**Background**
Builders of handling machines and fixtures push loads along guides with standard air cylinders. When the air is shut off or fails, the rod drifts under spring or process forces. They need a double-acting pneumatic standard cylinder with a clamping unit that holds the resting rod without air. The maker builds pneumatic cylinders.

**Goals**
- Bore 63 mm; stroke 80 mm, never less.
- At 6 bar, move 95 kg at 0.5 m/s or 23 kg at 1 m/s on a level outside guide, and stop it at both ends. The user sets the stopping by hand.
- Without air, hold 2,000 N on a resting rod, either way and anywhere in the stroke, with at most 1 mm of movement. Braking a moving rod is not asked.
- Free the rod with 3 bar, or by hand for fitting.
- Let common 8 mm T-slot switches read the position.

**Constraints**
- ISO 15552 interfaces: 75 mm square; four M8 threads on a 56.5 mm square, reaching at least 16 mm deep, and a 45 d11 spigot at both ends; rod thread M16 x 1.5, 32 mm long, its shoulder 37 mm from the front face when retracted; ports G3/8. The clamp's port is G1/8.
- The standard's 201 mm between end faces may grow by 85 mm at most.
- Parts may leave the square on the port side only, by 60 mm at most, shipping parts included.
- Mass up to 4.2 kg.
- Filtered air, 10 bar at most; -10 to +80 °C.
- 5,000 a year; factory cost about €120.
- The maker has no hardening furnace and assembles by hand, with a small press and a test bench.

# The design

**What the loads come to**

At 6 bar a 63 mm piston pushes with 0.6 x 3,117 mm² = 1,870 N. With a 20 mm rod it pulls with 1,682 N. At 10 bar the thrust is 3,117 N. The moving load carries 95 x 0.5² / 2 = 12 J, and 23 kg at 1 m/s carries about the same. The clamp must hold 2,000 N both ways and let go at 3 bar. These last two requirements pull against each other and settle the layout.

**Gripping a smooth rod with little air**

A spring-loaded collet is the obvious clamp. On a greased rod with friction 0.10 it needs 2,000 / 0.10 = 20 kN of squeeze. A ring piston of 63 mm bore round the rod gives only 841 N at 3 bar, so the release would need a wedge of 24 to 1 before friction.

I let the load make the grip instead. The rod passes through a close hole in a lever whose foot bears 26 mm beyond the rod axis. Springs lean the lever until the hole's edges touch the rod, and a load that drags it further tightens it. One lever locks one way only, so there are two jaws with the springs between their upper arms.

**Across the rod, out on the port side**

The release piston is 22 mm long and moves 16 mm. Those 38 mm don't fit between the rod and the edge of the square, which are 27.5 mm apart. The clamp is therefore a 38 mm cartridge across the rod, standing out on the port side. Its seat is in an extruded 6063 block 76 mm long.

**Jaws and rod**

Each hole has a gripping land 4.5 mm long. At 2,000 N its edges bear 2,000 x 26 / 4.5, or about 11.5 kN, each. The jaw locks itself when friction exceeds 4.5 / (2 x 26) = 0.087. A shorter land locks more surely but loads the edges more.

Each further degree of lean under load lets the rod move 26 x tan 1° = 0.45 mm, so the 1 mm limit allows about 2°. The hole is 20.05 on a rod of 19.97 and meets it at 1°, out of the 5° that a jaw has room to lean.

The jaws are hot-forged in high-tensile brass CW704R, then milled and turned. The rod is 420 stainless bar bought quenched and tempered. It needs no furnace; whether it resists the edges is for the pull tests to show. It is turned, milled and ground.

The jaws' feet stand in a slot in the cartridge sleeve. Flats on the sleeve's foot turn its cross hole to the rod.

**Letting go at 3 bar**

An acetal piston in a 32 mm bore gives 0.3 x 804 = 241 N. Its cup closes the jaw tips with a 17° cone. The jaws ask for about 100 N, the return spring 80 N and the O-ring 30 N: 210 N in all. The piston is 0.4 mm smaller than its bore, because acetal grows more than aluminium at 80 °C.

For release by hand, a brass screw in the G1/8 port pushes the piston in. Its collar seats 0.4 mm before the cup would wedge on the jaws.

**A complete cylinder behind the clamp**

For the barrel I compare a round tube with tie rods and an extruded profile. The tube needs four rods and brackets for switches. The profile carries two switch slots on each of three faces, and the screw cores, straight from the die. It is 129.8 mm long in 6063, about 240 cm³. In steel it would weigh some 1.2 kg more and break the mass limit. Where the wall under pressure is thinnest, behind a slot corner, 2.6 mm remain, so 10 bar gives 1 x 31.5 / 2.6 = 12 MPa.

Long screws through block and cap into the barrel would be about 108 mm under the head, and removing the clamp would open the cylinder. Instead, each cap has four M8 screws whose heads hold the standard's mounting thread. The block's four screws go into those at the front and repeat the thread on the new front face. They engage by 10 mm.

The front cap's 44.98 mm spigot fits a close recess in the block. That keeps the three rod bushes in line, one in the cap and two in the block.

**Stopping 12 joules**

Polyurethane buffers alone take about 2 J, by estimate. So a 28 mm sleeve on each side of the piston enters a floating seal in the cap and traps air over the last 20 mm. With at least 3 bar of back pressure, set by outside throttles, that air takes 12 J plus the drive's 1,870 N x 0.02 m = 37 J. Spread over 2,501 mm² x 20 mm = 50 cm³, this is a mean of about 10 bar. It leaves past an adjustable needle.

Sleeves and piston are clamped on the rod by an M12 x 1.25 flange nut. At 35 N m it gives about 35 / (0.2 x 0.012) = 15 kN, above the 3.4 x 2,501 mm² = 8.5 kN of the highest cushion peak I expect. The aluminium shrinks more than the rod, so the preload left at -10 °C must still be worked out.

**Processes that suit 5,000 a year**

The cost aim decides the caps. At 5,000 of each cap a year, die casting in A380 spreads its dies over many pieces, while milling from solid pays for every pocket each time. Casting asks for draft and even walls. The deep pockets therefore open to the outer face, where they add no air to the cushion.

- Screws: cold-headed and rolled, then hardened by a subcontractor.
- Piston, cushion sleeves, cartridge sleeve and cartridge cap: turned from 6061. Needles, their retainers and the release screw: turned from brass. Release piston: turned from acetal rod, so that no mould line crosses its seal.
- Buffers and the acetal wear band: moulded.
- Spring seat: stamped. Springs: coiled, the two between the jaws shot-peened.

Bushes, seals, O-rings, magnet strip, nuts, set screw and dust plugs are bought. There are no cables; two hoses drive the piston and a third frees the clamp.

**Assembly and service**

The piston stack is built on the rod and slid into the barrel. The caps follow, with seals and needles already fitted, and eight screws close the cylinder. The cartridge is filled, its release screw run in, and it is pushed into the block. The block then slides over the rod and takes its four screws. The rod itself keeps the cartridge in, and a set screw from the front face then takes out its play. In service the release screw comes out and an air fitting takes its place. The clamp comes off without opening the cylinder.

**Check against the brief**

- Stroke: 80.2 mm between buffer contacts as drawn. That it never falls below 80 mm isn't shown: the tolerances of barrel, caps, piston and buffers must be added up, and the piston shortened if they exceed 0.2 mm.
- Moving and stopping the load: to be tested. I expect cushion peaks of up to 34 bar, above the piston seals' 16 bar rating for milliseconds, and a needle set within about a quarter turn of its seat. The seal maker must confirm such peaks, or a seal of higher rating must come in; if the needle sets too coarsely, it needs a slimmer cone.
- Holding 2,000 N: missed, as the grip named next has too little margin; it is the weakest point. The eye of the jaw carries 11.5 kN on 103 mm², or 112 MPa. I estimate 350 MPa at the sides of the hole, which plain forging brass doesn't bear without yielding, so the jaws are of high-tensile brass CW704R. As it is harder, the pull tests must also show that it doesn't mark the rod.
- Grip on a greased rod: missed. 0.10 against 0.087 is a thin margin, so every clamp gets a pull test. Wear eats into it. The land must get shorter, by as much as pull tests on greased and worn jaws show, and the eye thicker to bear the higher edge load; that may take a wider cartridge and some of the 9 mm of length still free. The forging die waits for that eye. The model that follows still lacks the new land and eye, and can't be released until it has both.
- Movement under load: to be tested. I estimate 0.9 mm from the jaws' lean. The cartridge's play in its seat would add up to 0.142 + 0.087 = 0.23 mm at the limits of its D9/f9 fit and break the 1 mm limit. An M5 set screw in the block, tightened once the rod has centred the cartridge, therefore presses the cartridge's foot against the rear of its seat. At 2.5 N m it gives about 2.5 / (0.2 x 0.005) = 2.5 kN, above the 2,000 N to be held. The shorter land works the other way: in the present eye, 4 mm would raise the lean's share to about 0.9 x (4.5 / 4)² = 1.14 mm, so the thicker eye must also be stiff enough to keep it under 1 mm.
- Release at 3 bar: to be tested, above all cold; 241 N against about 210 N is a thin margin, and it holds for an unloaded rod. A load jams the jaws harder, so air in the cylinder must balance it first, and no more than that, or the other jaw jams and the rod leaps when freed. For the full 2,000 N that needs 2,000 / 1,682 x 6 = 7.1 bar when pulling: can the buyer supply that, or take the outside force off before the clamp is freed?
- Release by hand: met; the 0.4 mm left at the cup lets the jaws lean by about 0.1°, and they grip only from 1°.
- Switches: slots and magnet provided; switching to be tested.
- ISO interfaces: met, with a 75 mm square, M8 on 56.5 mm, 44.9 mm spigots, M16 x 1.5 by 32 mm with its shoulder at 37 mm, and ports G3/8 and G1/8; the M8 threads start under the hexagon sockets and reach 18.5 mm below the face, where 16 mm are asked.
- Added length: met, 76 mm of the 85 mm allowed.
- Standing out of the square: met, 53 mm with the release screw in, against 60 mm.
- Mass: estimated at 3.7 kg, to be weighed.
- 10 bar: met in the barrel wall, where 12 MPa, or 41 MPa at a 34 bar cushion peak, compares with a yield of about 170 MPa; the whole cylinder is to be pressure-tested.
- -10 to +80 °C: to be tested.
- Cost: not costed; quotes must show whether it stays near €120. Extrusions, cast caps and shared screw threads serve it.

The round rod can turn, so it must carry no torque.

design.py (build123d, millimetres) builds the pieces and their assembly, and ends with product, the parts list, where each made piece names the folder of its shop programs. Its other words: bodies: what moves as one, the first standing still; joins: how the copies of a body hold; joints: a tree, each at 0 in the pose drawn; after: joints that move first; holds_by: the pair that keeps a setting, or hand, or load; loose: taken away before the rest moves; flexible: thin and springy; stops: copies that meet at the end of a range; followers: pushed along until they touch; springs: their two ends; order: each copy with the way it comes from, and how far; show: about six seconds of the product at work; comes_out: pulls right out; in_place: wound, tied or threaded where it sits; yearly: how many are made in a year; spec: the ratings, loads, sizes and flows of such a product; drives: what moves each axis; tools: tool points with their payload. Part 1 of 2:

FILE: design.py
"""ISO 15552 air cylinder, bore 63, stroke 80, with a spring-applied, air-released rod clamp.

The rod points to -y, the ports and the clamp cartridge to +x. Every round piece is built about its own z axis.
"""
import math

from build123d import *


# ---- main sizes
BORE = 63
STROKE = 80
TRAVEL = STROKE + 0.2  # between the stops: the stroke may be long, never short
ROD_OUT = 5  # how far the rod stands out of its rear stop
HALF = 37.5  # half of the 75 square
PATTERN = 56.5  # ISO 15552 TG
CORNER = PATTERN / 2
FLAT = 31.2  # the three set-back faces, from the axis
SPIGOT_SEAT = 45  # ISO 15552 B
SPIGOT_D = SPIGOT_SEAT - 0.1  # d11
REGISTER_D = SPIGOT_SEAT - 0.02  # the front cap's spigot, g6 in the block's H7 recess, keeps the three bushes in line
EDGE = 0.4  # broken edges
LEAD = 0.5  # lead-in of seats

# ---- threads: major diameter, pitch
M8 = (8, 1.25)
M8_CORE = 6.8
ROD_THREAD = (16, 1.5)  # ISO 15552 KK
PISTON_THREAD = (12, 1.25)
NEEDLE_THREAD = (5, 0.5)
SET_THREAD = (5, 0.8)
CARTRIDGE_THREAD = (36, 1)
G38 = (16.662, 1.337)  # ISO 228 G3/8
G38_CORE = 15.25
G18 = (9.728, 0.907)  # ISO 228 G1/8

# ---- corner screws: a hexagon socket, and under it the M8 mounting thread of ISO 15552
HEAD_D = 12.5
HEAD_L = 24
HEAD_SUNK = 0.5
HEAD_SEAT_D, HEAD_SEAT_CHAMFER = 13.5, 0.3
HEAD_SEAT_L = HEAD_L + HEAD_SUNK
SCREW_HOLE = 8.5
SOCKET_AF = 8.1
SOCKET_L = 5
MOUNT_THREAD_L = 18  # ISO 15552 BG is 16 at least
HOLLOW_L = 20.3
SHANK_D = 7.2  # the rolling blank
CAP_SCREW_L, CAP_SCREW_THREAD_L = 32, 29
BLOCK_SCREW_L, BLOCK_SCREW_THREAD_L = 67, 20

# ---- bushes
BUSH_BORE, BUSH_OD, BUSH_WALL, BUSH_JOINT = 20.05, 23, 1.5, 0.28  # pressed into an H7 seat, the bore is 20.00 to 20.11
BUSH_L = 15
FLANGED_BUSH_L, BUSH_FLANGE_D = 11.5, 30
NOSE_BUSH_SUNK = 0.8

# ---- clamp block
BLOCK_L = 76
BLOCK_SPIGOT_L = 11
BLOCK_SPIGOT_CHAMFER = 1
BLOCK_RIB_TOP = 33.6
BLOCK_RIB_W, BLOCK_RIB_ROOT_W = 20, 22.5
OUTLINE_R = 1
CARTRIDGE_AT = 24  # from the front face
CARTRIDGE_D = 38
SEAT_D = CARTRIDGE_D + 0.11  # D9
SEAT_FLOAT = 0.15  # under the cartridge, so that the rod centres it
SEAT_FOOT_L, SEAT_FOOT_W, SEAT_FOOT_R = 35, 30.3, 10.5  # takes the flats of the cartridge's foot, and so turns its hole to the rod
RECESS_L = 22.5  # takes the front cap's spigot
SET_SCREW_X, SET_SCREW_L = -25.5, 4  # level with the jaws' feet and clear of the spigot, it presses the cartridge's foot against the rear of its seat
SET_SOCKET_AF, SET_SOCKET_L = 2.5, 2
SET_HOLE_L = CARTRIDGE_AT - SEAT_D / 2  # the wall between front face and seat

# ---- barrel
CAP_L = 35.6
BARREL_L = 121 + STROKE - 2 * CAP_L
BARREL_HALF = 37
LAND = 20  # half width of each face, up to the V-groove beside the lobe
V_SLOPE = 50
SLOT_AT = 15.4  # T-slots for 8 mm cylinder switches
SLOT_MOUTH, SLOT_W = 5.2, 6.5
SLOT_LIP, SLOT_DEPTH = 1.4, 5.6
SLOT_R = 1.5
BARREL_R = 0.4
BARREL_THREAD_L = 24
BORE_LEAD = 1.2  # 30 degree lead-in for the seals

# ---- end caps: z = 0 on the barrel, +z away from it
CAP_HALF = 37.4  # at the parting line
CAP_DRAFT = 0.7
CAP_FLAT = FLAT + 0.3
TOOTH_TOP = 37.25
TOOTH_L = 12  # to where the 45 degree ramp starts
TOOTH_HALF_W, TOOTH_R = 11.2, 0.6
NOTCH_W = 8.4
PAD_W, PAD_L = 51, 33
PILOT_D, PILOT_L = BORE - 0.05, 7.4
PILOT_GROOVE_D, PILOT_GROOVE_W, PILOT_GROOVE_AT = 59.8, 2.7, 2.3  # for an O-ring 59 x 2
CAVITY_D = 33
CAVITY_FLOOR = 28.5
STOP_D, RIM_BACK = 50, 0.5  # outside the stop face the rim falls back, so that nothing strikes the lip of the piston's seal groove
CUSHION_GROOVE_D, CUSHION_GROOVE_W, CUSHION_GROOVE_Z = 37, 4.8, 2 - PILOT_L
POCKET_DRAFT, POCKET_EDGE_R = 1.3, 0.8  # cored pockets keep the walls even
POCKET_R, POCKET_W, DEEP_FLOOR = 27.2, 7.6, 0  # they open to the outer face, so that they add no air to the cushion
DEEP_POCKETS = [(50, 18), (112, 46), (202, 46), (292, 17)]  # first angle, sweep
SIDE_POCKET_R, SIDE_POCKET_L, SIDE_POCKET_W, SIDE_POCKET_FLOOR = 26.4, 9.5, 6, 9.5  # where the set-back faces leave less room
WELL_D, WELL_FLOOR = 5, 7  # in the stop face, where no core from outside reaches; 1.7 cm3 in all
WELLS = [(25, -37), (25, -12), (25, 14), (23, 90), (23, 180), (23, 270)]  # radius, angle
CRESCENT_R, CRESCENT_X, CRESCENT_L, CRESCENT_FLOOR = 32.7, 35.5, 42, 6.5
TOOTH_POCKET_L, TOOTH_POCKET_FLOOR = 18, 10
FACE_WELL, FACE_WELL_D, FACE_WELL_FLOOR = (20.3, 27.9), 3.5, 8.5
RECESS_R, RECESS_X = 23.3, 34
RECESSES = [(-16.5, -2, 29.5), (0.3, 6.6, 9.5), (9, 16.5, 18.5)]  # from y, to y, z of the floor
PORT_Y, PORT_Z = -10, CAP_L - 17
PORT_THREAD_L, PORT_CORE_L = 12, 16.5
THROAT_D, THROAT_END = 10, 6
NEEDLE_Y, NEEDLE_Z = 12.4, PORT_Z - 6.6
RETAINER_SEAT_D, RETAINER_L = 8, 3
NEEDLE_BORE_D, NEEDLE_BORE_L, NEEDLE_LEAD = 7, 9.5, 0.3
NEEDLE_THREAD_L = 8
NEEDLE_SEAT_X = 15
DUCT_D, DUCT_X, DUCT_SEAT_END = 2.5, 18.5, 4
FRONT_SPIGOT_L = RECESS_L - BUSH_WALL - 0.2  # it ends at the flange of the block's rear bush
RIBS, RIB_W, NOSE_D = 8, 3.5, 36.5  # the front spigot is a ribbed tube, to keep its wall thin
ROD_CLEAR_D, BUSH_STOP_L = 21, 1.3
ROD_SEAL_D, ROD_SEAL_L, ROD_SEAL_SEAT_L = 30, 10.7, 11
BEAD_GROOVE_D, BEAD_GROOVE_W, BEAD_GROOVE_AT = 32.2, 2.4, 2.8  # the rod seal's bead snaps in here
REAR_SPIGOT_L = 4  # ISO 15552 VA
REAR_SPIGOT_BORE, REAR_SPIGOT_FLOOR = 37, CAP_L + 3
REAR_CAVITY_FLOOR = 35.3  # clears the rod's end with the buffer pressed flat

# ---- cushion needle: z = 0 where its cone meets the seat
NEEDLE_OPEN = 1  # it can go as far again before it meets the retainer
NEEDLE_TIP_D, NEEDLE_SHANK_D, NEEDLE_CONE_L = 1.6, 3.4, 4
NEEDLE_THREAD_Z = (6.5, 12.3)  # with the cone on its seat, the thread is still clear of the tap's run-out
NEEDLE_NECK_D = 4
NEEDLE_HEAD_D, NEEDLE_HEAD_Z = NEEDLE_BORE_D - 0.2, (13.5, 17.5)  # the head clears the unreamed end of its bore
NEEDLE_GROOVE_D, NEEDLE_GROOVE_Z = 4.6, (14.4, 16.5)
NEEDLE_STEM_D, NEEDLE_TOP = 4.6, 20
NEEDLE_SLOT_W, NEEDLE_SLOT_L = 1, 1.2
RETAINER_D, RETAINER_BORE = RETAINER_SEAT_D + 0.04, 5

# ---- piston, cushion sleeves and rod
PISTON_D = BORE - 0.8
BUFFER_D, BUFFER_T, BUFFER_PROUD = 42, 3.5, 1  # pressed flat, a buffer has taken about 2 J, and the piston's core lands on the cap
BUFFER_SEAT_D, BUFFER_SEAT_L = BUFFER_D + 1, BUFFER_T - BUFFER_PROUD
BUFFER_GROOVES, BUFFER_GROOVE_W, BUFFER_DRAFT = 6, 3, 2  # the grooves let air reach the whole piston at its stop
PISTON_L = BARREL_L - 2 * PILOT_L - TRAVEL - 2 * BUFFER_PROUD
PISTON_BORE = 14
CUP_ID, CUP_L, CUP_GROOVE_W, CUP_LAND = 53, 7, 7.5, 2.2
LIP = 0.7  # interference of the seals' lips on the diameter
BAND_D, BAND_T, BAND_W, BAND_GAP = BORE - 0.3, 1.5, 10, 2
BAND_GROOVE_D, BAND_GROOVE_W = BAND_D - 2 * BAND_T, BAND_W + 0.3
MAGNET_T, MAGNET_W = 3, 5
PISTON_GROOVES = [  # root diameter, width, middle
    (CUP_ID, CUP_GROOVE_W, CUP_LAND + CUP_GROOVE_W / 2), (CUP_ID, CUP_GROOVE_W, PISTON_L - CUP_LAND - CUP_GROOVE_W / 2),
    (BAND_GROOVE_D, BAND_GROOVE_W, PISTON_L / 2), (BAND_GROOVE_D - 2 * MAGNET_T, MAGNET_W + 0.1, PISTON_L / 2)]
PISTON_RING_D, PISTON_RING_L = 17.1, 2.7  # recess for an O-ring 14 x 2
CUSHION_D, CUSHION_L, CUSHION_TAPER = 28, 31.5, 3  # over the last 20 mm it squeezes 59 cm3 of air into 8
CUSHION_NECK_D = 25  # carries the buffer, which the shoulder keeps in
ROD_D = 19.97  # ground to 19.967 to 19.980: h8 for the clamp, and f7 for the bushes
ROD_GRADE = "X20Cr13 +QT800"
ROD_THREAD_L = 32  # ISO 15552 AM
ROD_SHOULDER = 37  # ISO 15552 WH
ROD_RELIEF_D, ROD_RELIEF_L, ROD_RELIEF_R = 13.8, 3, 1
ROD_FLATS, ROD_FLATS_L = 17, 9
STACK_L = PISTON_L - 2 * BUFFER_SEAT_L + 2 * CUSHION_L
ROD_L = ROD_SHOULDER + BLOCK_L + CAP_L + PILOT_L + TRAVEL + BUFFER_T - CUSHION_L  # between its shoulders
STUB_D, STUB_L = PISTON_BORE - 0.04, STACK_L - 3.5
STUB_RELIEF_D, STUB_RELIEF_L = 10.2, 2.5
PISTON_NUT_AF, PISTON_NUT_L = 18, 12  # DIN 6923; 35 N m give 15 kN, which is 50 MPa under its flange and 130 on the rod's shoulder
PISTON_NUT_FLANGE_D, PISTON_NUT_FLANGE_T = 26, 1.8
STUB_END = STACK_L + PISTON_NUT_L + 1.2
ROD_TURN, NUT_TURN, NUT_AT = -8, 37, 16.5

# ---- clamp cartridge: z = 0 on the rod's axis, +z toward its port, x along the rod
CARTRIDGE_FOOT, CARTRIDGE_TOP = -30, 85.5
SLEEVE_D = CARTRIDGE_D - 0.05  # f9
SLEEVE_TOP = 44
SLEEVE_FOOT_D, SLEEVE_FOOT_AF, SLEEVE_FOOT_L = 34, 30, 3
SEAT_FLOOR = CARTRIDGE_FOOT - SEAT_FLOAT
SEAT_SHOULDER = SEAT_FLOOR + SLEEVE_FOOT_L - 0.2
SLEEVE_BORE, SLEEVE_FLOOR = CARTRIDGE_THREAD[0] - CARTRIDGE_THREAD[1], -21
LEDGE_D, LEDGE_L, LEDGE_RUN_OUT, SLEEVE_STEP = 34, 1.5, 1.2, 17.5  # carries the spring seat
SLEEVE_THREAD_L = 11
SLEEVE_ROD_HOLE = 20.5
FOOT_SLOT_W, FOOT_SLOT_L, FOOT_SLOT_FLOOR = 17, 27, -27.05  # its flanks bear the jaws' feet, and keep the jaws square to the rod hole
COVER_D, WAIST_D, WAIST_Z = 37, 36, (62.5, 79.7)
COVER_R = 1.5
SPOT_FACE_D, SPOT_FACE_Z, PORT_CHAMFER = 15, CARTRIDGE_TOP - 0.2, 0.2  # ISO 1179 sealing face of the G1/8 port
SKIRT_D, SKIRT_END = 34.6, 19.5  # the skirt reaches down to the spring seat, and guides the return spring all along
SKIRT_THREAD_Z = (SLEEVE_TOP - 10, SLEEVE_TOP - 2)
RELEASE_BORE, CEILING = 32, 77.5  # 3 bar give 241 N, against 100 for the jaws, 80 for the return spring and 30 for the O-ring
RELEASE_STROKE = 16
RELEASE_D, RELEASE_L, RELEASE_CROWN = RELEASE_BORE - 0.4, 22, 3  # the acetal piston has room to grow, and still slides at 80 C
CROWN_RECESS_D, CROWN_RECESS_L = 25, 0.5  # only the rim stops on the cap, so that air reaches the crown from the start
RELEASE_TOP = CEILING - RELEASE_STROKE
RELEASE_RING = (27.5, 2.5)  # O-ring: bore, cord; it is squeezed by a tenth only, and breaks away at about 20 N
RELEASE_GROOVE_W, RELEASE_LAND = 3.3, 2
CUP_R = 1.5
CONE = 17  # half angle of the jaws' tips and of the cup that closes them
FLARE, FLARE_L = 32, 6.5  # the cup's mouth is steeper, and gathers worn jaws
SEAT_WASHER_D, SEAT_WASHER_BORE, SEAT_WASHER_T = 34.8, 26.6, 1.5
RELEASE_AF, RELEASE_HEAD_L = 10, 4
RELEASE_COLLAR_D, RELEASE_COLLAR_L = 11.5, 1.2
RELEASE_SPARE = 0.4  # with the screw's collar home the rod is free, and the cup is still so far from wedging on the jaws
RELEASE_THREAD_L, RELEASE_PIN_D = 19, 6
RELEASE_NECK_D, RELEASE_NECK_L = 8.4, 2
RELEASE_SCREW_L = SPOT_FACE_Z - RELEASE_TOP + CROWN_RECESS_L

# ---- jaw: half of a turned shape, its flat side on x = 0
JAW_GAP = 0.03
JAW_T = 11
JAW_END, FULCRUM, JAW_TIP = -27, -26, 57.5
FOOT_D, FOOT_TOP, SOLE_D = 20, -20.5, 7  # the sole is small, so that the foot can rock on the floor of its slot
FOOT_T = FOOT_SLOT_W / 2 - 0.05
HEEL_R, HOLLOW_R, HOLLOW_Z = 20, 6, -19.5  # the heel rolls on the slot's flank, and the hollow above it clears the slot's edge
HOLLOW_X = FOOT_T - HEEL_R + math.sqrt((HEEL_R + HOLLOW_R) ** 2 - (HOLLOW_Z - FULCRUM) ** 2)
FOOT_RELIEF = 6  # degrees; the feet rock on each other
BELLY_D, BELLY_Z = LEDGE_D - 0.2, (-15, 12)
NECK_D, NECK_Z, NECK_R = 19, 17, 2.5
CONE_START, NOSE_R = 40, 3
JAW_HOLE, JAW_HOLE_RELIEF, JAW_HOLE_CONE = 20.05, 21.4, 118  # a cone leads the rod in from either side
# The land that cocks on the rod locks itself from a friction of GRIP_L / (2 x 26) = 0.087, and, as it wraps round the rod, of about 0.075.
GRIP_L, GRIP_CHAMFER = 4.5, 0.8
GRIP_X = JAW_GAP + GRIP_CHAMFER + GRIP_L / 2
JAW_TILT = math.degrees(math.acos(ROD_D / math.hypot(JAW_HOLE, GRIP_L)) - math.atan2(GRIP_L, JAW_HOLE))  # at which the land meets the rod
JAW_ROOM = 5  # degrees that a jaw can lean; 2000 N take 3, and the rest lets the hole wear by 0.2
EYE_ROOM_D, NECK_ROOM_D, ROOM_STEP_Z = SLEEVE_BORE - 0.3, 26, (13, 16.5)  # what it fills of the sleeve and the return spring as it leans so far
SPRING_POCKET_D, SPRING_POCKET_L, SPRING_POCKETS = 10.5, 5.25, (24, 35.5)

# ---- springs: wire, outer diameter, active coils, free length, fitted length
SPREADER = (1.2, 10, 5, 20.5, 2 * SPRING_POCKET_L)  # shot-peened wire of grade DH
RETURN = (2, 30.4, 5, 77, RELEASE_TOP - RELEASE_L - SLEEVE_STEP - SEAT_WASHER_T)  # 80 N released, when it has swollen to 31.1, and 57 N vented

# ---- dust plugs
PLUG_FLANGE_D, PLUG_T, PLUG_L, PLUG_BORE = 19, 1.8, 7, 13.5

UP = (Align.CENTER, Align.CENTER, Align.MIN)
DOWN = (Align.CENTER, Align.CENTER, Align.MAX)
SLOTTED_SIDES = (0, 90, 180)  # +y, -x and -y of a piece; +x is the port face


def tan(degrees):
    return math.tan(math.radians(degrees))


def half_section(points, fillets=()):
    """Half of a turned shape from (diameter, z) points; fillets: (number of the point, radius)."""
    with BuildSketch(Plane.XZ) as section:
        with BuildLine():
            Polyline(*[(d / 2, z) for d, z in points], close=True)
        make_face()
        for k, radius in fillets:
            fillet(section.vertices().sort_by_distance((points[k][0] / 2, points[k][1], 0))[0], radius)
    return section.sketch


def port_face(y, z):
    """A plane on the port face, looking out of it."""
    return Plane((HALF, y, z), x_dir=(0, 1, 0), z_dir=(1, 0, 0))


def lobed_outline(half, flat, ribs=False):
    """Four lobes round the corner screws, a flat port face and three faces that are set back."""
    with BuildSketch() as outline:
        with Locations(((CORNER - flat) / 2, 0)):
            Rectangle(CORNER + flat, 2 * flat)
        Rectangle(half, PATTERN, align=(Align.MIN, Align.CENTER))
        with GridLocations(PATTERN, PATTERN, 2, 2):
            Circle(half - CORNER)
        for side in SLOTTED_SIDES if ribs else ():
            Polygon((BLOCK_RIB_ROOT_W / 2, flat), (BLOCK_RIB_W / 2, BLOCK_RIB_TOP), (-BLOCK_RIB_W / 2, BLOCK_RIB_TOP), (-BLOCK_RIB_ROOT_W / 2, flat), align=None, rotation=side)
        fillet(outline.vertices().filter_by(lambda v: max(abs(v.X), abs(v.Y)) < BLOCK_RIB_TOP + 0.1 and math.hypot(v.X, v.Y) < CORNER * 1.5), OUTLINE_R)
    return outline.sketch


def make_clamp_block():
    with BuildPart() as block:
        extrude(lobed_outline(HALF, FLAT, ribs=True), -BLOCK_L, dir=(0, 0, 1))
        chamfer(block.edges().group_by(Axis.Z)[0] + block.edges().group_by(Axis.Z)[-1], EDGE)
        Cylinder(SPIGOT_D / 2, BLOCK_SPIGOT_L, align=UP)  # ISO 15552 centring spigot
        chamfer(block.edges().sort_by(Axis.Z)[-1], BLOCK_SPIGOT_CHAMFER)
        with GridLocations(PATTERN, PATTERN, 2, 2):
            CounterBoreHole(SCREW_HOLE / 2, HEAD_SEAT_D / 2, HEAD_SEAT_L)
            Cone(HEAD_SEAT_D / 2, HEAD_SEAT_D / 2 + HEAD_SEAT_CHAMFER, HEAD_SEAT_CHAMFER, align=DOWN, mode=Mode.SUBTRACT)
        with Locations((0, 0, BLOCK_SPIGOT_L)):  # both bush seats, H7, in line
            CounterSinkHole(BUSH_OD / 2, BUSH_OD / 2 + EDGE, counter_sink_angle=90)
        with Locations(Plane((0, 0, -BLOCK_L), z_dir=(0, 0, -1))):
            CounterSinkHole(SPIGOT_SEAT / 2, SPIGOT_SEAT / 2 + LEAD, RECESS_L, 90)
        with Locations(Plane((0, 0, RECESS_L - BLOCK_L), z_dir=(0, 0, -1))):
            Cone(BUSH_OD / 2, BUSH_OD / 2 + 1, 1, align=DOWN, mode=Mode.SUBTRACT)  # clears the bend of the bush's flange
        with Locations(port_face(0, -CARTRIDGE_AT)):  # pushed to the floor of this seat, the cartridge takes the rod's lead-in
            CounterSinkHole(SEAT_D / 2, SEAT_D / 2 + LEAD, HALF - SEAT_SHOULDER, 90)
        with BuildSketch(port_face(0, -CARTRIDGE_AT).offset(SEAT_FLOOR - HALF)):
            RectangleRounded(SEAT_FOOT_W, SEAT_FOOT_L, SEAT_FOOT_R)
        extrude(amount=SLEEVE_FOOT_L, mode=Mode.SUBTRACT)
        with Locations((SET_SCREW_X, 0, 0)):  # for the set screw, open to the seat
            Cylinder(SET_THREAD[0] / 2, SET_HOLE_L + 0.5, align=DOWN, mode=Mode.SUBTRACT)
    return block.part


def barrel_outline():
    with BuildSketch() as slot:
        with Locations((0, BARREL_HALF - SLOT_LIP)):
            Rectangle(SLOT_W, SLOT_DEPTH - SLOT_LIP, align=(Align.CENTER, Align.MAX))
        fillet(slot.vertices().group_by(Axis.Y)[0], SLOT_R)
        with Locations((0, BARREL_HALF)):
            Rectangle(SLOT_MOUTH, 2 * SLOT_LIP + 1)
    foot = LAND + (BARREL_HALF - CORNER) / tan(V_SLOPE)
    with BuildSketch() as outline:
        Rectangle(PATTERN, PATTERN)
        for side in (*SLOTTED_SIDES, 270):
            Polygon((foot, CORNER), (LAND, BARREL_HALF), (-LAND, BARREL_HALF), (-foot, CORNER), align=None, rotation=side)
        with GridLocations(PATTERN, PATTERN, 2, 2):
            Circle(BARREL_HALF - CORNER)
        for side in SLOTTED_SIDES:
            with Locations(Rotation(0, 0, side)), GridLocations(2 * SLOT_AT, 0, 2, 1):
                add(slot.sketch, mode=Mode.SUBTRACT)
        lips = outline.vertices().filter_by(lambda v: abs(max(abs(v.X), abs(v.Y)) - BARREL_HALF) < 0.01 and min(abs(v.X), abs(v.Y)) < LAND + 0.1)
        roots = outline.vertices().filter_by(lambda v: LAND + 1 < min(abs(v.X), abs(v.Y)) < LAND + 3)
        fillet(lips + roots, BARREL_R)
    return outline.sketch


def make_barrel():
    lead = BORE_LEAD * tan(30)
    with BuildPart() as barrel:
        extrude(barrel_outline(), BARREL_L, dir=(0, 0, 1))
        for end in (Plane.XY.offset(BARREL_L), Plane((0, 0, 0), z_dir=(0, 0, -1))):
            with Locations(end):
                CounterSinkHole(BORE / 2, BORE / 2 + lead, counter_sink_angle=60)
                with GridLocations(PATTERN, PATTERN, 2, 2):
                    CounterBoreHole(M8_CORE / 2, M8[0] / 2, BARREL_THREAD_L)
    return barrel.part


def cap_body(low=0, high=CAP_L):
    """What both caps share outside, from z = low to high: the drafted lobed body and the ramped teeth between the sensor slots."""
    root = CAP_FLAT - 1.5
    teeth = [(-TOOTH_HALF_W, TOOTH_HALF_W), (TOOTH_HALF_W + NOTCH_W, CORNER), (-CORNER, -TOOTH_HALF_W - NOTCH_W)]
    levels = [(low, TOOTH_TOP), (TOOTH_L, TOOTH_TOP - TOOTH_L * tan(CAP_DRAFT)), (TOOTH_L + TOOTH_TOP - root - 0.5, root + 0.5 - TOOTH_L * tan(CAP_DRAFT))]
    with BuildPart() as one_side:
        for left, right in teeth:
            for z, top in levels:
                with BuildSketch(Plane.XY.offset(z)):
                    with Locations(((left + right) / 2, root)):
                        Rectangle(right - left - 2 * z * tan(CAP_DRAFT), top - root, align=(Align.CENTER, Align.MIN))
            loft(ruled=True)
        fillet(one_side.edges().filter_by(lambda e: e.center().Y > root + 1 and e.center().Z > low + 1 and abs(e.center().X) < TOOTH_HALF_W + NOTCH_W + 1), TOOTH_R)
    with BuildPart() as body:
        grow = -low * tan(CAP_DRAFT)
        extrude(lobed_outline(CAP_HALF + grow, CAP_FLAT + grow).moved(Pos(0, 0, low)), high - low, dir=(0, 0, 1), taper=CAP_DRAFT)
        with Locations(*[Rotation(0, 0, side) for side in SLOTTED_SIDES]):
            add(one_side.part)
    return body.part


def cored(plan, floor):
    """A drafted pocket with a round floor edge, from its plan down to z = floor."""
    depth = floor - plan.bounding_box().min.Z
    with BuildPart() as pocket:
        extrude(plan, depth, taper=POCKET_DRAFT)
        fillet(pocket.edges().group_by(Axis.Z)[-1 if depth > 0 else 0], POCKET_EDGE_R)
    return pocket.part


def cap_pockets():
    """What is cored out of a cap from the barrel's side: seven small wells, one of which leads to the needle, and pockets outside the bore."""
    with BuildPart() as pockets:
        with BuildSketch(Plane.XY.offset(-PILOT_L - 1), mode=Mode.PRIVATE) as wells:
            with Locations((DUCT_X, NEEDLE_Y), *[Rot(0, 0, angle) * Pos(radius, 0) for radius, angle in WELLS]):
                Circle(WELL_D / 2)
        add([cored(well, WELL_FLOOR) for well in wells.sketch.faces()])
        face = Plane.XY.offset(-1)
        with BuildSketch(face, mode=Mode.PRIVATE) as plan:
            Rectangle(CRESCENT_X, CRESCENT_L, align=(Align.MIN, Align.CENTER))
            Circle(CRESCENT_R, mode=Mode.SUBTRACT)
            fillet(plan.vertices(), 1.5)
        add(cored(plan.sketch, CRESCENT_FLOOR))
        with BuildSketch(face, mode=Mode.PRIVATE) as tooth, Locations((0, (CRESCENT_R + CRESCENT_X) / 2)):
            SlotOverall(TOOTH_POCKET_L, CRESCENT_X - CRESCENT_R)
        with BuildSketch(face, mode=Mode.PRIVATE) as wells, Locations(FACE_WELL, (-FACE_WELL[0], FACE_WELL[1])):
            Circle(FACE_WELL_D / 2)
        one_side = [cored(tooth.sketch, TOOTH_POCKET_FLOOR), *[cored(well, FACE_WELL_FLOOR) for well in wells.sketch.faces()]]
        with Locations(*[Rotation(0, 0, side) for side in SLOTTED_SIDES]):
            add(one_side)
    return pockets.part


def cap_recesses():
    """What is cored out of a cap's outer face: deep beside the screws, and less so on the slotted sides and round the port and the needle."""
    mouth = Plane.XY.offset(CAP_L + 1)
    with BuildPart() as recesses:
        for start, sweep in DEEP_POCKETS:
            with BuildSketch(mouth, mode=Mode.PRIVATE) as plan:
                with BuildLine(mode=Mode.PRIVATE) as middle:
                    CenterArc((0, 0), POCKET_R, start, sweep)
                SlotArc(middle.wire(), POCKET_W)
            add(cored(plan.sketch, DEEP_FLOOR))
        with BuildSketch(mouth, mode=Mode.PRIVATE) as plan, Locations((0, SIDE_POCKET_R)):
            SlotOverall(SIDE_POCKET_L, SIDE_POCKET_W)
        side_pocket = cored(plan.sketch, SIDE_POCKET_FLOOR)
        with Locations(*[Rotation(0, 0, side) for side in SLOTTED_SIDES]):
            add(side_pocket)
        for low, high, floor in RECESSES:
            with BuildSketch(mouth, mode=Mode.PRIVATE) as plan:
                with Locations((0, low)):
                    Rectangle(RECESS_X, high - low, align=Align.MIN)
                Circle(RECESS_R, mode=Mode.SUBTRACT)
                fillet(plan.vertices(), 2)
            add(cored(plan.sketch, floor))
    return recesses.part


PILOT_PROFILE = [
    (STOP_D, -PILOT_L), (PILOT_D - 1.6, RIM_BACK - PILOT_L), (PILOT_D, RIM_BACK - PILOT_L + 0.8), (PILOT_D, -PILOT_GROOVE_AT - PILOT_GROOVE_W),
    (PILOT_GROOVE_D, -PILOT_GROOVE_AT - PILOT_GROOVE_W), (PILOT_GROOVE_D, -PILOT_GROOVE_AT), (PILOT_D, -PILOT_GROOVE_AT), (PILOT_D, 0)]


def end_cap(cavity_floor):
    """A cap without its outer spigot: pilot, cushion cavity, port, needle seat and screw holes."""
    with BuildPart() as cap:
        add(cap_body())
        chamfer(cap.edges().group_by(Axis.Z)[-1], EDGE)
        with Locations((HALF, 0, 0)):
            Box(2, PAD_W, PAD_L, align=(Align.MAX, Align.CENTER, Align.MIN))
        revolve(half_section([(0, -PILOT_L), *PILOT_PROFILE, (0, 0)]), Axis.Z)
        add([cap_pockets(), cap_recesses()], mode=Mode.SUBTRACT)
        with Locations(Plane((0, 0, -PILOT_L), z_dir=(0, 0, -1))):
            CounterSinkHole(CAVITY_D / 2, CAVITY_D / 2 + LEAD, cavity_floor + PILOT_L, 90)
        with Locations((0, 0, CUSHION_GROOVE_Z)):
            Cylinder(CUSHION_GROOVE_D / 2, CUSHION_GROOVE_W, align=UP, mode=Mode.SUBTRACT)
        with Locations((0, 0, CAP_L)), GridLocations(PATTERN, PATTERN, 2, 2):
            CounterBoreHole(SCREW_HOLE / 2, HEAD_SEAT_D / 2, HEAD_SEAT_L)
        with Locations(port_face(PORT_Y, PORT_Z)):  # ISO 228 G3/8 port
            CounterSinkHole(G38[0] / 2, G38[0] / 2 + 0.2, PORT_THREAD_L, 90)
            Hole(G38_CORE / 2, PORT_CORE_L)
            Hole(THROAT_D / 2, HALF - THROAT_END)
            with Locations((0, 0, THROAT_END - HALF)):
                Cone(0, THROAT_D / 2, THROAT_D / 2 * tan(20), align=DOWN, mode=Mode.SUBTRACT)
        with Locations(port_face(NEEDLE_Y, NEEDLE_Z)):
            CounterSinkHole(RETAINER_SEAT_D / 2, RETAINER_SEAT_D / 2 + 0.3, RETAINER_L, 90)
            with Locations((0, 0, -RETAINER_L)):  # lead-in for the O-ring
                CounterSinkHole(NEEDLE_BORE_D / 2, NEEDLE_BORE_D / 2 + NEEDLE_LEAD, NEEDLE_BORE_L - RETAINER_L, 90)
            Hole(NEEDLE_THREAD[0] / 2, NEEDLE_BORE_L + NEEDLE_THREAD_L)
            Hole((NEEDLE_THREAD[0] - NEEDLE_THREAD[1]) / 2, HALF - NEEDLE_SEAT_X)
            Hole(DUCT_D / 2, HALF - DUCT_SEAT_END)  # the seat, open to the cavity
        with Locations((DUCT_X, NEEDLE_Y, WELL_FLOOR)):  # the duct from the cylinder to the needle
            Cylinder(DUCT_D / 2, NEEDLE_Z - WELL_FLOOR, align=UP, mode=Mode.SUBTRACT)
    return cap.part


FRONT_CAP_END = CAP_L + FRONT_SPIGOT_L
CAP_BUSH_Z = CAVITY_FLOOR + BUSH_STOP_L
BEAD_GROOVE_Z = FRONT_CAP_END - BEAD_GROOVE_AT


def spigot_flutes():
    """What is cored out between the ribs of the front spigot."""
    with BuildSketch(Plane.XY.offset(FRONT_CAP_END + 1)) as plan:
        Circle(SPIGOT_D / 2 + 4)
        Circle(NOSE_D / 2, mode=Mode.SUBTRACT)
        with PolarLocations(SPIGOT_D / 2, RIBS, start_angle=180 / RIBS):
            Rectangle(SPIGOT_D / 2, RIB_W, mode=Mode.SUBTRACT)
        fillet(plan.vertices(), 2)
    return [cored(flute, CAP_L) for flute in plan.sketch.faces()]


def make_front_cap():
    with BuildPart() as cap:
        add(end_cap(CAVITY_FLOOR))
        with Locations((0, 0, CAP_L)):
            Cylinder(REGISTER_D / 2, FRONT_SPIGOT_L, align=UP)
        chamfer(cap.edges().sort_by(Axis.Z)[-1], 1)
        add(spigot_flutes(), mode=Mode.SUBTRACT)
        with Locations((0, 0, FRONT_CAP_END)):
            CounterSinkHole(ROD_SEAL_D / 2, ROD_SEAL_D / 2 + LEAD, ROD_SEAL_SEAT_L, 60)
            CounterBoreHole(ROD_CLEAR_D / 2, BUSH_OD / 2, FRONT_CAP_END - CAP_BUSH_Z)
        with Locations((0, 0, BEAD_GROOVE_Z)):
            Cylinder(BEAD_GROOVE_D / 2, BEAD_GROOVE_W, align=DOWN, mode=Mode.SUBTRACT)
        with Locations((0, 0, FRONT_CAP_END - ROD_SEAL_SEAT_L)):
            Cone(BUSH_OD / 2, BUSH_OD / 2 + LEAD, LEAD, align=DOWN, mode=Mode.SUBTRACT)
    return cap.part


def make_rear_cap():
    with BuildPart() as cap:
        add(end_cap(REAR_CAVITY_FLOOR))
        with Locations((0, 0, CAP_L)):
            Cylinder(SPIGOT_D / 2, REAR_SPIGOT_L, align=UP)  # ISO 15552 centring spigot
        chamfer(cap.edges().sort_by(Axis.Z)[-1], LEAD)
        with Locations((0, 0, REAR_SPIGOT_FLOOR)):
            Cylinder(REAR_SPIGOT_BORE / 2, REAR_SPIGOT_L, align=UP, mode=Mode.SUBTRACT)
    return cap.part


def corner_screw(length, thread_l):
    with BuildPart() as screw:
        Cylinder(HEAD_D / 2, HEAD_L, align=UP)
        chamfer(screw.edges().sort_by(Axis.Z)[-1], EDGE)
        Cylinder(SHANK_D / 2, length, align=DOWN)
        with Locations((0, 0, -length)):
            Cylinder(M8[0] / 2, thread_l, align=UP)
        chamfer(screw.edges().sort_by(Axis.Z)[0], 0.6)
        with BuildSketch(Plane.XY.offset(HEAD_L)):
            RegularPolygon(SOCKET_AF / 2, 6, major_radius=False)
        extrude(amount=-SOCKET_L, mode=Mode.SUBTRACT)
        with Locations((0, 0, HEAD_L)):
            CounterSinkHole(M8[0] / 2, SOCKET_AF * 0.6, MOUNT_THREAD_L, 120)
            Hole(M8_CORE / 2, HOLLOW_L)
    return screw.part


def make_cap_screw():
    return corner_screw(CAP_SCREW_L, CAP_SCREW_THREAD_L)


def make_block_screw():
    return corner_screw(BLOCK_SCREW_L, BLOCK_SCREW_THREAD_L)


def make_piston_rod():
    major, stub_major = ROD_THREAD[0], PISTON_THREAD[0]
    stub_thread = -ROD_L - STUB_L - STUB_RELIEF_L
    with BuildPart() as rod:
        revolve(half_section([
            (0, ROD_THREAD_L), (major - 2.4, ROD_THREAD_L), (major, ROD_THREAD_L - 1.2), (major, ROD_RELIEF_L + 1.1), (ROD_RELIEF_D, ROD_RELIEF_L), (ROD_RELIEF_D, 0),
            (ROD_D - 1.2, 0), (ROD_D, -1),  # lead-in for seal and jaws
            (ROD_D, -ROD_L + 0.3), (ROD_D - 0.6, -ROD_L), (STUB_D, -ROD_L), (STUB_D, -ROD_L - STUB_L + 1.5), (stub_major, -ROD_L - STUB_L),
            (STUB_RELIEF_D, -ROD_L - STUB_L), (STUB_RELIEF_D, stub_thread), (stub_major, stub_thread), (stub_major, -ROD_L - STUB_END + 1), (stub_major - 2, -ROD_L - STUB_END), (0, -ROD_L - STUB_END)],
            fillets=[(4, ROD_RELIEF_R), (5, ROD_RELIEF_R)]), Axis.Z)
        with GridLocations(0, ROD_FLATS + 4, 1, 2):
            Box(ROD_D, 4, ROD_FLATS_L, align=DOWN, mode=Mode.SUBTRACT)
    return rod.part


def make_piston():
    with BuildPart() as piston:
        Cylinder(PISTON_D / 2, PISTON_L, align=UP)
        chamfer(piston.edges().filter_by(GeomType.CIRCLE), LEAD)
        for root, width, middle in PISTON_GROOVES:
            revolve(half_section([(root, middle - width / 2), (BORE, middle - width / 2), (BORE, middle + width / 2), (root, middle + width / 2)]), Axis.Z, mode=Mode.SUBTRACT)
        rear, front = Plane((0, 0, 0), z_dir=(0, 0, -1)), Plane.XY.offset(PISTON_L)
        with Locations(rear, front):
            Hole(BUFFER_SEAT_D / 2, BUFFER_SEAT_L)
            Cone(BUFFER_SEAT_D / 2, BUFFER_SEAT_D / 2 + EDGE, EDGE, align=DOWN, mode=Mode.SUBTRACT)
        with Locations(front.offset(-BUFFER_SEAT_L)):
            CounterSinkHole(PISTON_RING_D / 2, PISTON_RING_D / 2 + LEAD, PISTON_RING_L, 90)
        with Locations(rear.offset(-BUFFER_SEAT_L)):
            CounterSinkHole(PISTON_BORE / 2, PISTON_BORE / 2 + LEAD, counter_sink_angle=90)
    return piston.part


def make_cushion_sleeve():
    with BuildPart() as sleeve:
        revolve(half_section([
            (PISTON_BORE + 0.6, 0), (CUSHION_NECK_D - 0.6, 0), (CUSHION_NECK_D, 0.3), (CUSHION_NECK_D, BUFFER_T), (CUSHION_D, BUFFER_T),
            (CUSHION_D, CUSHION_L - CUSHION_TAPER), (CUSHION_D - 2, CUSHION_L), (PISTON_BORE + 1, CUSHION_L), (PISTON_BORE, CUSHION_L - LEAD), (PISTON_BORE, 0.3)]), Axis.Z)
    return sleeve.part


def make_buffer():
    with BuildPart() as buffer:
        with BuildSketch():
            Circle(BUFFER_D / 2)
            Circle(CUSHION_NECK_D / 2, mode=Mode.SUBTRACT)
        extrude(amount=BUFFER_T, taper=BUFFER_DRAFT)
        with BuildSketch(Plane.XY.offset(BUFFER_T)):
            with PolarLocations((BUFFER_D + CUSHION_NECK_D) / 4, BUFFER_GROOVES):
                Rectangle(BUFFER_D / 3, BUFFER_GROOVE_W)
        extrude(amount=-BUFFER_PROUD, taper=BUFFER_DRAFT, mode=Mode.SUBTRACT)
    return buffer.part


def split_ring(outer, thickness, width, draft=0):
    with BuildPart() as ring:
        with BuildSketch():
            Circle(outer / 2)
            Circle(outer / 2 - thickness, mode=Mode.SUBTRACT)
            Rectangle(BAND_GAP, outer, align=(Align.CENTER, Align.MIN), mode=Mode.SUBTRACT)
        extrude(amount=width / 2, both=True, taper=draft)
    return ring.part


def make_wear_band():
    return split_ring(BAND_D, BAND_T, BAND_W, draft=0.6)


def make_magnet_strip():
    return split_ring(BAND_GROOVE_D, MAGNET_T, MAGNET_W)


def make_cushion_needle():
    major, (thread_low, thread_high) = NEEDLE_THREAD[0], NEEDLE_THREAD_Z
    (head_low, head_high), (groove_low, groove_high) = NEEDLE_HEAD_Z, NEEDLE_GROOVE_Z
    with BuildPart() as needle:
        revolve(half_section([
            (0, -NEEDLE_CONE_L / 2), (NEEDLE_TIP_D, -NEEDLE_CONE_L / 2), (NEEDLE_SHANK_D, NEEDLE_CONE_L / 2), (NEEDLE_SHANK_D, thread_low - 0.8), (major, thread_low),
            (major, thread_high), (NEEDLE_NECK_D, thread_high), (NEEDLE_NECK_D, head_low), (NEEDLE_HEAD_D - 0.6, head_low), (NEEDLE_HEAD_D, head_low + 0.3),
            (NEEDLE_HEAD_D, groove_low), (NEEDLE_GROOVE_D, groove_low), (NEEDLE_GROOVE_D, groove_high), (NEEDLE_HEAD_D, groove_high), (NEEDLE_HEAD_D, head_high),
            (NEEDLE_STEM_D, head_high), (NEEDLE_STEM_D, NEEDLE_TOP), (0, NEEDLE_TOP)]), Axis.Z)
        with Locations((0, 0, NEEDLE_TOP)):
            Box(NEEDLE_BORE_D, NEEDLE_SLOT_W, NEEDLE_SLOT_L, align=DOWN, mode=Mode.SUBTRACT)
    return needle.part


def make_needle_retainer():
    with BuildPart() as retainer:
        Cylinder(RETAINER_D / 2, RETAINER_L, align=UP)
        chamfer(retainer.edges().sort_by(Axis.Z)[0], 0.2)
        with Locations((0, 0, RETAINER_L)):
            CounterSinkHole(RETAINER_BORE / 2, RETAINER_BORE / 2 + 1, counter_sink_angle=90)
    return retainer.part


def make_cartridge_sleeve():
    major, shoulder = CARTRIDGE_THREAD[0], CARTRIDGE_FOOT + SLEEVE_FOOT_L
    with BuildPart() as sleeve:
        with BuildSketch(Plane.XY.offset(CARTRIDGE_FOOT)):
            Circle(SLEEVE_FOOT_D / 2)
            Rectangle(SLEEVE_D, SLEEVE_FOOT_AF, mode=Mode.INTERSECT)
        extrude(amount=SLEEVE_FOOT_L)
        chamfer(sleeve.edges().group_by(Axis.Z)[0], LEAD)
        revolve(half_section([
            (0, shoulder), (SLEEVE_D - 2, shoulder), (SLEEVE_D, shoulder + 1), (SLEEVE_D, SLEEVE_TOP - 0.2), (SLEEVE_D - 0.4, SLEEVE_TOP),
            (major, SLEEVE_TOP), (major, SLEEVE_TOP - SLEEVE_THREAD_L), (SLEEVE_BORE, SLEEVE_TOP - SLEEVE_THREAD_L), (SLEEVE_BORE, SLEEVE_STEP), (LEDGE_D, SLEEVE_STEP),
            (LEDGE_D, SLEEVE_STEP - LEDGE_L), (SLEEVE_BORE, SLEEVE_STEP - LEDGE_L - LEDGE_RUN_OUT), (SLEEVE_BORE, SLEEVE_FLOOR), (0, SLEEVE_FLOOR)]), Axis.Z)
        with BuildSketch(Plane.XY.offset(SLEEVE_FLOOR)):
            SlotOverall(FOOT_SLOT_L, FOOT_SLOT_W, rotation=90)
        extrude(amount=FOOT_SLOT_FLOOR - SLEEVE_FLOOR, mode=Mode.SUBTRACT)
        chamfer(sleeve.faces().filter_by(Plane.XY).filter_by_position(Axis.Z, SLEEVE_FLOOR - 0.1, SLEEVE_FLOOR + 0.1)[0].inner_wires()[0].edges(), LEAD)
        Cylinder(SLEEVE_ROD_HOLE / 2, SEAT_D + 2, rotation=(0, 90, 0), mode=Mode.SUBTRACT)
    return sleeve.part


def make_cartridge_cap():
    major, (thread_low, thread_high) = CARTRIDGE_THREAD[0], SKIRT_THREAD_Z
    step = (COVER_D - WAIST_D) / 2
    with BuildPart() as cap:
        revolve(half_section([
            (0, CEILING), (RELEASE_BORE, CEILING), (RELEASE_BORE, SKIRT_END + 1.6), (RELEASE_BORE + 1, SKIRT_END), (SKIRT_D - 0.6, SKIRT_END), (SKIRT_D, SKIRT_END + 0.3),
            (SKIRT_D, thread_low), (major, thread_low + 0.7), (major, thread_high), (SKIRT_D, thread_high), (SKIRT_D, SLEEVE_TOP), (COVER_D, SLEEVE_TOP),
            (COVER_D, WAIST_Z[0] - step), (WAIST_D, WAIST_Z[0]), (WAIST_D, WAIST_Z[1] - step), (COVER_D, WAIST_Z[1]), (COVER_D, CARTRIDGE_TOP),
            (SPOT_FACE_D, CARTRIDGE_TOP), (SPOT_FACE_D, SPOT_FACE_Z), (0, SPOT_FACE_Z)], fillets=[(16, COVER_R)]), Axis.Z)
        with Locations((0, 0, SPOT_FACE_Z)):  # ISO 228 G1/8 port
            CounterSinkHole(G18[0] / 2, G18[0] / 2 + PORT_CHAMFER, counter_sink_angle=90)
    return cap.part


def cone_d(z):
    """The diameter of the closed jaws' tips at z."""
    return NECK_D - 2 * (z - CONE_START) * tan(CONE)


def jaw_room():
    """The room round a jaw that leans by JAW_ROOM, as it lies when the jaw is upright."""
    low, high = JAW_END - 10, JAW_TIP + 10
    with BuildPart() as room:
        revolve(half_section([(0, low), (EYE_ROOM_D, low), (EYE_ROOM_D, ROOM_STEP_Z[0]), (NECK_ROOM_D, ROOM_STEP_Z[1]), (NECK_ROOM_D, high), (0, high)], fillets=[(3, NECK_R)]), Axis.Z)
    return room.part.rotate(Axis.Z, 180).rotate(Axis((GRIP_X, 0, FULCRUM), (0, 1, 0)), -JAW_ROOM)


def make_jaw():
    # The jaws are forged singly and turned in pairs.
    below, step = JAW_END - 1, (JAW_HOLE_RELIEF - JAW_HOLE) / 2 / tan(JAW_HOLE_CONE / 2)
    with BuildPart() as jaw:
        revolve(half_section([
            (0, JAW_END), (SOLE_D, JAW_END), (FOOT_D, JAW_END + 1), (FOOT_D, FOOT_TOP), (BELLY_D, BELLY_Z[0]), (BELLY_D, BELLY_Z[1]),
            (NECK_D, NECK_Z), (NECK_D, CONE_START), (cone_d(JAW_TIP), JAW_TIP), (0, JAW_TIP)], fillets=[(6, NECK_R), (8, NOSE_R)]), Axis.Z)
        add(jaw_room(), mode=Mode.INTERSECT)
        with BuildSketch(Plane.XZ):  # the two flat sides, the rocking edge, the heel and its hollow
            with BuildLine():
                heel = CenterArc((FOOT_T - HEEL_R, FULCRUM), HEEL_R, -6, 6 + math.degrees(math.asin((HOLLOW_Z - FULCRUM) / (HEEL_R + HOLLOW_R))))
                hollow = TangentArc(heel @ 1, (JAW_T, HOLLOW_Z + math.sqrt(HOLLOW_R ** 2 - (HOLLOW_X - JAW_T) ** 2)), tangent=heel % 1)
                Polyline(hollow @ 1, (JAW_T, JAW_TIP + 1), (JAW_GAP, JAW_TIP + 1), (JAW_GAP, FULCRUM), (JAW_GAP + (FULCRUM - below) * tan(FOOT_RELIEF), below), heel @ 0)
            make_face()
        extrude(amount=BELLY_D, both=True, mode=Mode.INTERSECT)
        with Locations(Plane((JAW_GAP, 0, 0), z_dir=(-1, 0, 0))):
            CounterSinkHole(JAW_HOLE / 2, JAW_HOLE / 2 + GRIP_CHAMFER * tan(30), counter_sink_angle=60)
        with Locations(Plane.YZ.offset(GRIP_X + GRIP_L / 2 + step)):
            Cone(JAW_HOLE / 2, JAW_HOLE_RELIEF / 2, step, align=DOWN, mode=Mode.SUBTRACT)
            Cylinder(JAW_HOLE_RELIEF / 2, JAW_T, align=UP, mode=Mode.SUBTRACT)
        with BuildSketch(Plane.YZ):
            with Locations(*[(0, z) for z in SPRING_POCKETS]):
                Circle(SPRING_POCKET_D / 2)
        extrude(amount=SPRING_POCKET_L, mode=Mode.SUBTRACT)
    return jaw.part


def cup_d(z):
    """The release piston's cup fits the closed tips; z = 0 on its crown."""
    return cone_d(RELEASE_TOP + z - RELEASE_SPARE)


FLARE_Z = FLARE_L - RELEASE_L
CUP_MOUTH_D = cup_d(FLARE_Z) + 2 * FLARE_L * tan(FLARE)


def make_release_piston():
    groove_d, groove_low = RELEASE_RING[0], -RELEASE_LAND - RELEASE_GROOVE_W
    with BuildPart() as piston:
        revolve(half_section([
            (0, -RELEASE_CROWN), (cup_d(-RELEASE_CROWN), -RELEASE_CROWN), (cup_d(FLARE_Z), FLARE_Z), (CUP_MOUTH_D, -RELEASE_L), (RELEASE_D - 0.6, -RELEASE_L), (RELEASE_D, 0.3 - RELEASE_L),
            (RELEASE_D, groove_low), (groove_d, groove_low), (groove_d, -RELEASE_LAND), (RELEASE_D, -RELEASE_LAND),
            (RELEASE_D, -0.8), (RELEASE_D - 1.6, 0), (0, 0)], fillets=[(1, CUP_R)]), Axis.Z)
        Hole(CROWN_RECESS_D / 2, CROWN_RECESS_L)
    return piston.part


def make_spring_seat():
    with BuildPart() as seat:
        with BuildSketch():
            Circle(SEAT_WASHER_D / 2)
            Circle(SEAT_WASHER_BORE / 2, mode=Mode.SUBTRACT)
        extrude(amount=SEAT_WASHER_T)
    return seat.part


def hexagon(across_flats, height):
    """A hexagon from z = 0 up, its corners turned off at 30 degrees."""
    corners, drop = across_flats * 1.2, across_flats * 0.1 * tan(30)
    with BuildPart() as head:
        with BuildSketch():
            RegularPolygon(across_flats / 2, 6, major_radius=False)
        extrude(amount=height)
        revolve(half_section([(0, 0), (across_flats - 0.2, 0), (corners - 0.2, drop), (corners - 0.2, height - drop), (across_flats - 0.2, height), (0, height)]), Axis.Z, mode=Mode.INTERSECT)
    return head.part

def make_release_screw():
    major, top = G18[0], RELEASE_COLLAR_L + RELEASE_HEAD_L
    with BuildPart() as screw:
        revolve(half_section([
            (0, top), (RELEASE_AF - 0.2, top), (RELEASE_COLLAR_D, top - LEAD), (RELEASE_COLLAR_D, 0),
            (RELEASE_NECK_D, 0), (RELEASE_NECK_D, -RELEASE_NECK_L), (major, -RELEASE_NECK_L), (major, 1 - RELEASE_THREAD_L), (major - 2, -RELEASE_THREAD_L),
            (RELEASE_PIN_D, -RELEASE_THREAD_L), (RELEASE_PIN_D, LEAD - RELEASE_SCREW_L), (RELEASE_PIN_D - 2 * LEAD, -RELEASE_SCREW_L), (0, -RELEASE_SCREW_L)]), Axis.Z)
        with BuildSketch(Plane.XY.offset(RELEASE_COLLAR_L)):
            Circle(RELEASE_COLLAR_D)
            RegularPolygon(RELEASE_AF / 2, 6, major_radius=False, mode=Mode.SUBTRACT)
        extrude(amount=RELEASE_HEAD_L, mode=Mode.SUBTRACT)
    return screw.part


def coil(wire, outer, coils, free, fitted):
    with BuildPart() as spring:
        Cylinder(outer / 2, fitted, align=UP)
        Cylinder(outer / 2 - wire, fitted, align=UP, mode=Mode.SUBTRACT)
    return spring.part


def make_spreading_spring():
    return coil(*SPREADER)


def make_return_spring():
    return coil(*RETURN)


# ---- bought parts
def make_rod_bush():
    with BuildPart() as bush:
        Cylinder(BUSH_OD / 2, BUSH_L, align=UP)
        chamfer(bush.edges().filter_by(GeomType.CIRCLE), 1, tan(20), reference=bush.faces().filter_by(GeomType.CYLINDER)[0])
        Hole(BUSH_BORE / 2)
        chamfer(bush.edges().filter_by(GeomType.CIRCLE).group_by(SortBy.RADIUS)[0], 0.3)
        with Locations((0, -BUSH_OD / 2, 0)):
            Box(BUSH_JOINT, BUSH_OD, 3 * BUSH_L, mode=Mode.SUBTRACT)
    return bush.part


def make_flanged_bush():
    with BuildPart() as bush:
        with Locations((0, 0, BUSH_WALL)):
            Cylinder(BUSH_OD / 2, FLANGED_BUSH_L, align=DOWN)
        chamfer(bush.edges().filter_by(GeomType.CIRCLE).sort_by(Axis.Z)[0], 0.6, 0.6 * tan(20), reference=bush.faces().filter_by(GeomType.CYLINDER)[0])
        Cylinder(BUSH_FLANGE_D / 2, BUSH_WALL, align=UP)
        Cylinder(BUSH_BORE / 2, 3 * FLANGED_BUSH_L, mode=Mode.SUBTRACT)
        fillet(bush.edges().filter_by(GeomType.CIRCLE).group_by(Axis.Z)[-1].sort_by(SortBy.RADIUS)[0], 0.9 * BUSH_WALL)
        with Locations((0, -BUSH_FLANGE_D / 2, 0)):
            Box(BUSH_JOINT, BUSH_FLANGE_D, 3 * FLANGED_BUSH_L, mode=Mode.SUBTRACT)
    return bush.part


def u_cup_section(inner, outer, height):
    """The heel on z = 0, the lips open to +z and drawn free, so that they press on both walls."""
    w = outer - inner
    return [(inner + 0.07 * w, 0), (inner + 0.93 * w, 0), (inner + 0.95 * w, 0.4 * height), (outer + LIP, 0.82 * height), (inner + 0.9 * w, height), (inner + 0.7 * w, height),
            (inner + 0.5 * w, 0.5 * height), (inner + 0.3 * w, height), (inner + 0.1 * w, height), (inner - LIP, 0.82 * height), (inner + 0.05 * w, 0.4 * height)]


def make_piston_seal():
    with BuildPart() as seal:
        revolve(half_section(u_cup_section(CUP_ID, BORE, CUP_L)), Axis.Z)
    return seal.part


def make_rod_seal():
    """Self-retaining: a u-cup on a solid ring, whose bead snaps into the cap. Its face z = 0 is backed by the flange of the block's rear bush."""
    body, bead = ROD_SEAL_L - CUP_L, BEAD_GROOVE_AT + BEAD_GROOVE_W
    with BuildPart() as seal:
        revolve(half_section([(d, body + z) for d, z in u_cup_section(ROD_D, ROD_SEAL_D, CUP_L)]), Axis.Z)
        revolve(half_section([
            (ROD_D + 0.6, bead), (ROD_D + 0.6, 2), (ROD_D - LIP / 2, 0.5), (ROD_D + 1, 0.2), (ROD_D + 2.6, 1.8), (ROD_D + 3.6, 0),  # the wiper lip
            (ROD_SEAL_D, 0), (ROD_SEAL_D, BEAD_GROOVE_AT), (BEAD_GROOVE_D - 0.1, BEAD_GROOVE_AT), (BEAD_GROOVE_D - 0.1, BEAD_GROOVE_AT + 0.8), (ROD_SEAL_D, bead)]), Axis.Z)
    return seal.part


def make_cushion_seal():
    """It floats in its groove: trapped air seats its face z = 0, incoming air lifts it and passes through the notches."""
    outer, height = CUSHION_GROOVE_D - 1, CUSHION_GROOVE_W - 0.4
    with BuildPart() as seal:
        revolve(half_section([(CUSHION_D + 1.5, 0), (outer, 0), (outer, height), (CUSHION_D + 3, height), (CUSHION_D - LIP, 2.6), (CUSHION_D - LIP, 1.8)]), Axis.Z)
        with Locations((0, 0, height)), PolarLocations(outer / 2, 6):
            Box(8, 4, 1, align=DOWN, mode=Mode.SUBTRACT)
    return seal.part


def o_ring(bore, cord):
    with BuildPart() as ring:
        Torus((bore + cord) / 2, cord / 2)
    return ring.part


def make_cap_o_ring():
    return o_ring(59, 2)


def make_piston_o_ring():
    return o_ring(14, 2)


def make_needle_o_ring():
    return o_ring(4.5, 1.5)


def make_release_o_ring():
    return o_ring(*RELEASE_RING)


def hex_nut(major, across_flats, height):
    with BuildPart() as nut:
        add(hexagon(across_flats, height))
        Hole(major / 2)
        chamfer(nut.edges().filter_by(GeomType.CIRCLE).group_by(SortBy.RADIUS)[0], 0.6)
    return nut.part


def make_rod_nut():
    return hex_nut(ROD_THREAD[0], 24, 8)


def make_piston_nut():
    major, slope = PISTON_THREAD[0], 0.22 * (PISTON_NUT_FLANGE_D - PISTON_NUT_AF)
    with BuildPart() as nut:
        add(hex_nut(major, PISTON_NUT_AF, PISTON_NUT_L))
        revolve(half_section([(major + 2, 0), (PISTON_NUT_FLANGE_D, 0), (PISTON_NUT_FLANGE_D, PISTON_NUT_FLANGE_T), (PISTON_NUT_AF - 1, PISTON_NUT_FLANGE_T + slope)]), Axis.Z)
    return nut.part


def make_set_screw():
    """Its flat point on z = 0, its socket open to +z."""
    with BuildPart() as screw:
        Cylinder(SET_THREAD[0] / 2, SET_SCREW_L, align=UP)
        chamfer(screw.edges().sort_by(Axis.Z)[0], 0.75)
        with BuildSketch(Plane.XY.offset(SET_SCREW_L)):
            RegularPolygon(SET_SOCKET_AF / 2, 6, major_radius=False)
        extrude(amount=-SET_SOCKET_L, mode=Mode.SUBTRACT)
    return screw.part


def make_dust_plug():
    with BuildPart() as plug:
        revolve(half_section([
            (PLUG_FLANGE_D, 0), (PLUG_FLANGE_D, PLUG_T), (PLUG_BORE + 2, PLUG_T), (PLUG_BORE, PLUG_T - 0.5), (0, PLUG_T - 0.5), (0, 0), (PLUG_BORE + 1, 0), (PLUG_BORE, -PLUG_L),
            (G38_CORE, -PLUG_L), (G38[0], -2), (G38[0], 0)], fillets=[(1, 0.6)]), Axis.Z)
    return plug.part


# ---- places
BARREL_Y = BLOCK_L + CAP_L
REAR_CAP_Y = BARREL_Y + BARREL_L
PISTON_Y = REAR_CAP_Y - PILOT_L - BUFFER_PROUD - ROD_OUT  # its rear face
SHOULDER_Y = -ROD_SHOULDER - ROD_OUT
CORNERS = [(x * CORNER, y * CORNER) for x in (-1, 1) for y in (-1, 1)]
SOCKET_TURNS = (10, 35, 45, 25)


def forward(y):
    return Location(Plane((0, y, HALF), x_dir=(1, 0, 0), z_dir=(0, -1, 0)))


def backward(y):
    return Location(Plane((0, y, HALF), x_dir=(1, 0, 0), z_dir=(0, 1, 0)))


def cartridge(z):
    return Location(Plane((z, CARTRIDGE_AT, HALF), x_dir=(0, 1, 0), z_dir=(1, 0, 0)))


CAPS = (forward(BARREL_Y), backward(REAR_CAP_Y))
BUFFER_SEATS = (forward(PISTON_Y - PISTON_L + BUFFER_SEAT_L), backward(PISTON_Y - BUFFER_SEAT_L))
PORTS = [cap * Location(port_face(PORT_Y, PORT_Z)) for cap in CAPS]
NEEDLE_MOUTHS = [cap * Location(port_face(NEEDLE_Y, NEEDLE_Z)) for cap in CAPS]
NEEDLES = [mouth * Pos(0, 0, NEEDLE_SEAT_X + NEEDLE_OPEN - HALF) for mouth in NEEDLE_MOUTHS]

if __name__ == "__main__":
    cap_screw, block_screw, sleeve, jaw, spreader = make_cap_screw(), make_block_screw(), make_cushion_sleeve(), make_jaw(), make_spreading_spring()
    needle, retainer, plug, piston_seal, cushion_seal = make_cushion_needle(), make_needle_retainer(), make_dust_plug(), make_piston_seal(), make_cushion_seal()
    cap_ring, needle_ring, bush, buffer = make_cap_o_ring(), make_needle_o_ring(), make_rod_bush(), make_buffer()
    assembly = Compound(children=[
        forward(REAR_CAP_Y) * make_barrel(),  # Barrel-1
        CAPS[0] * make_front_cap(),  # Front cap-1
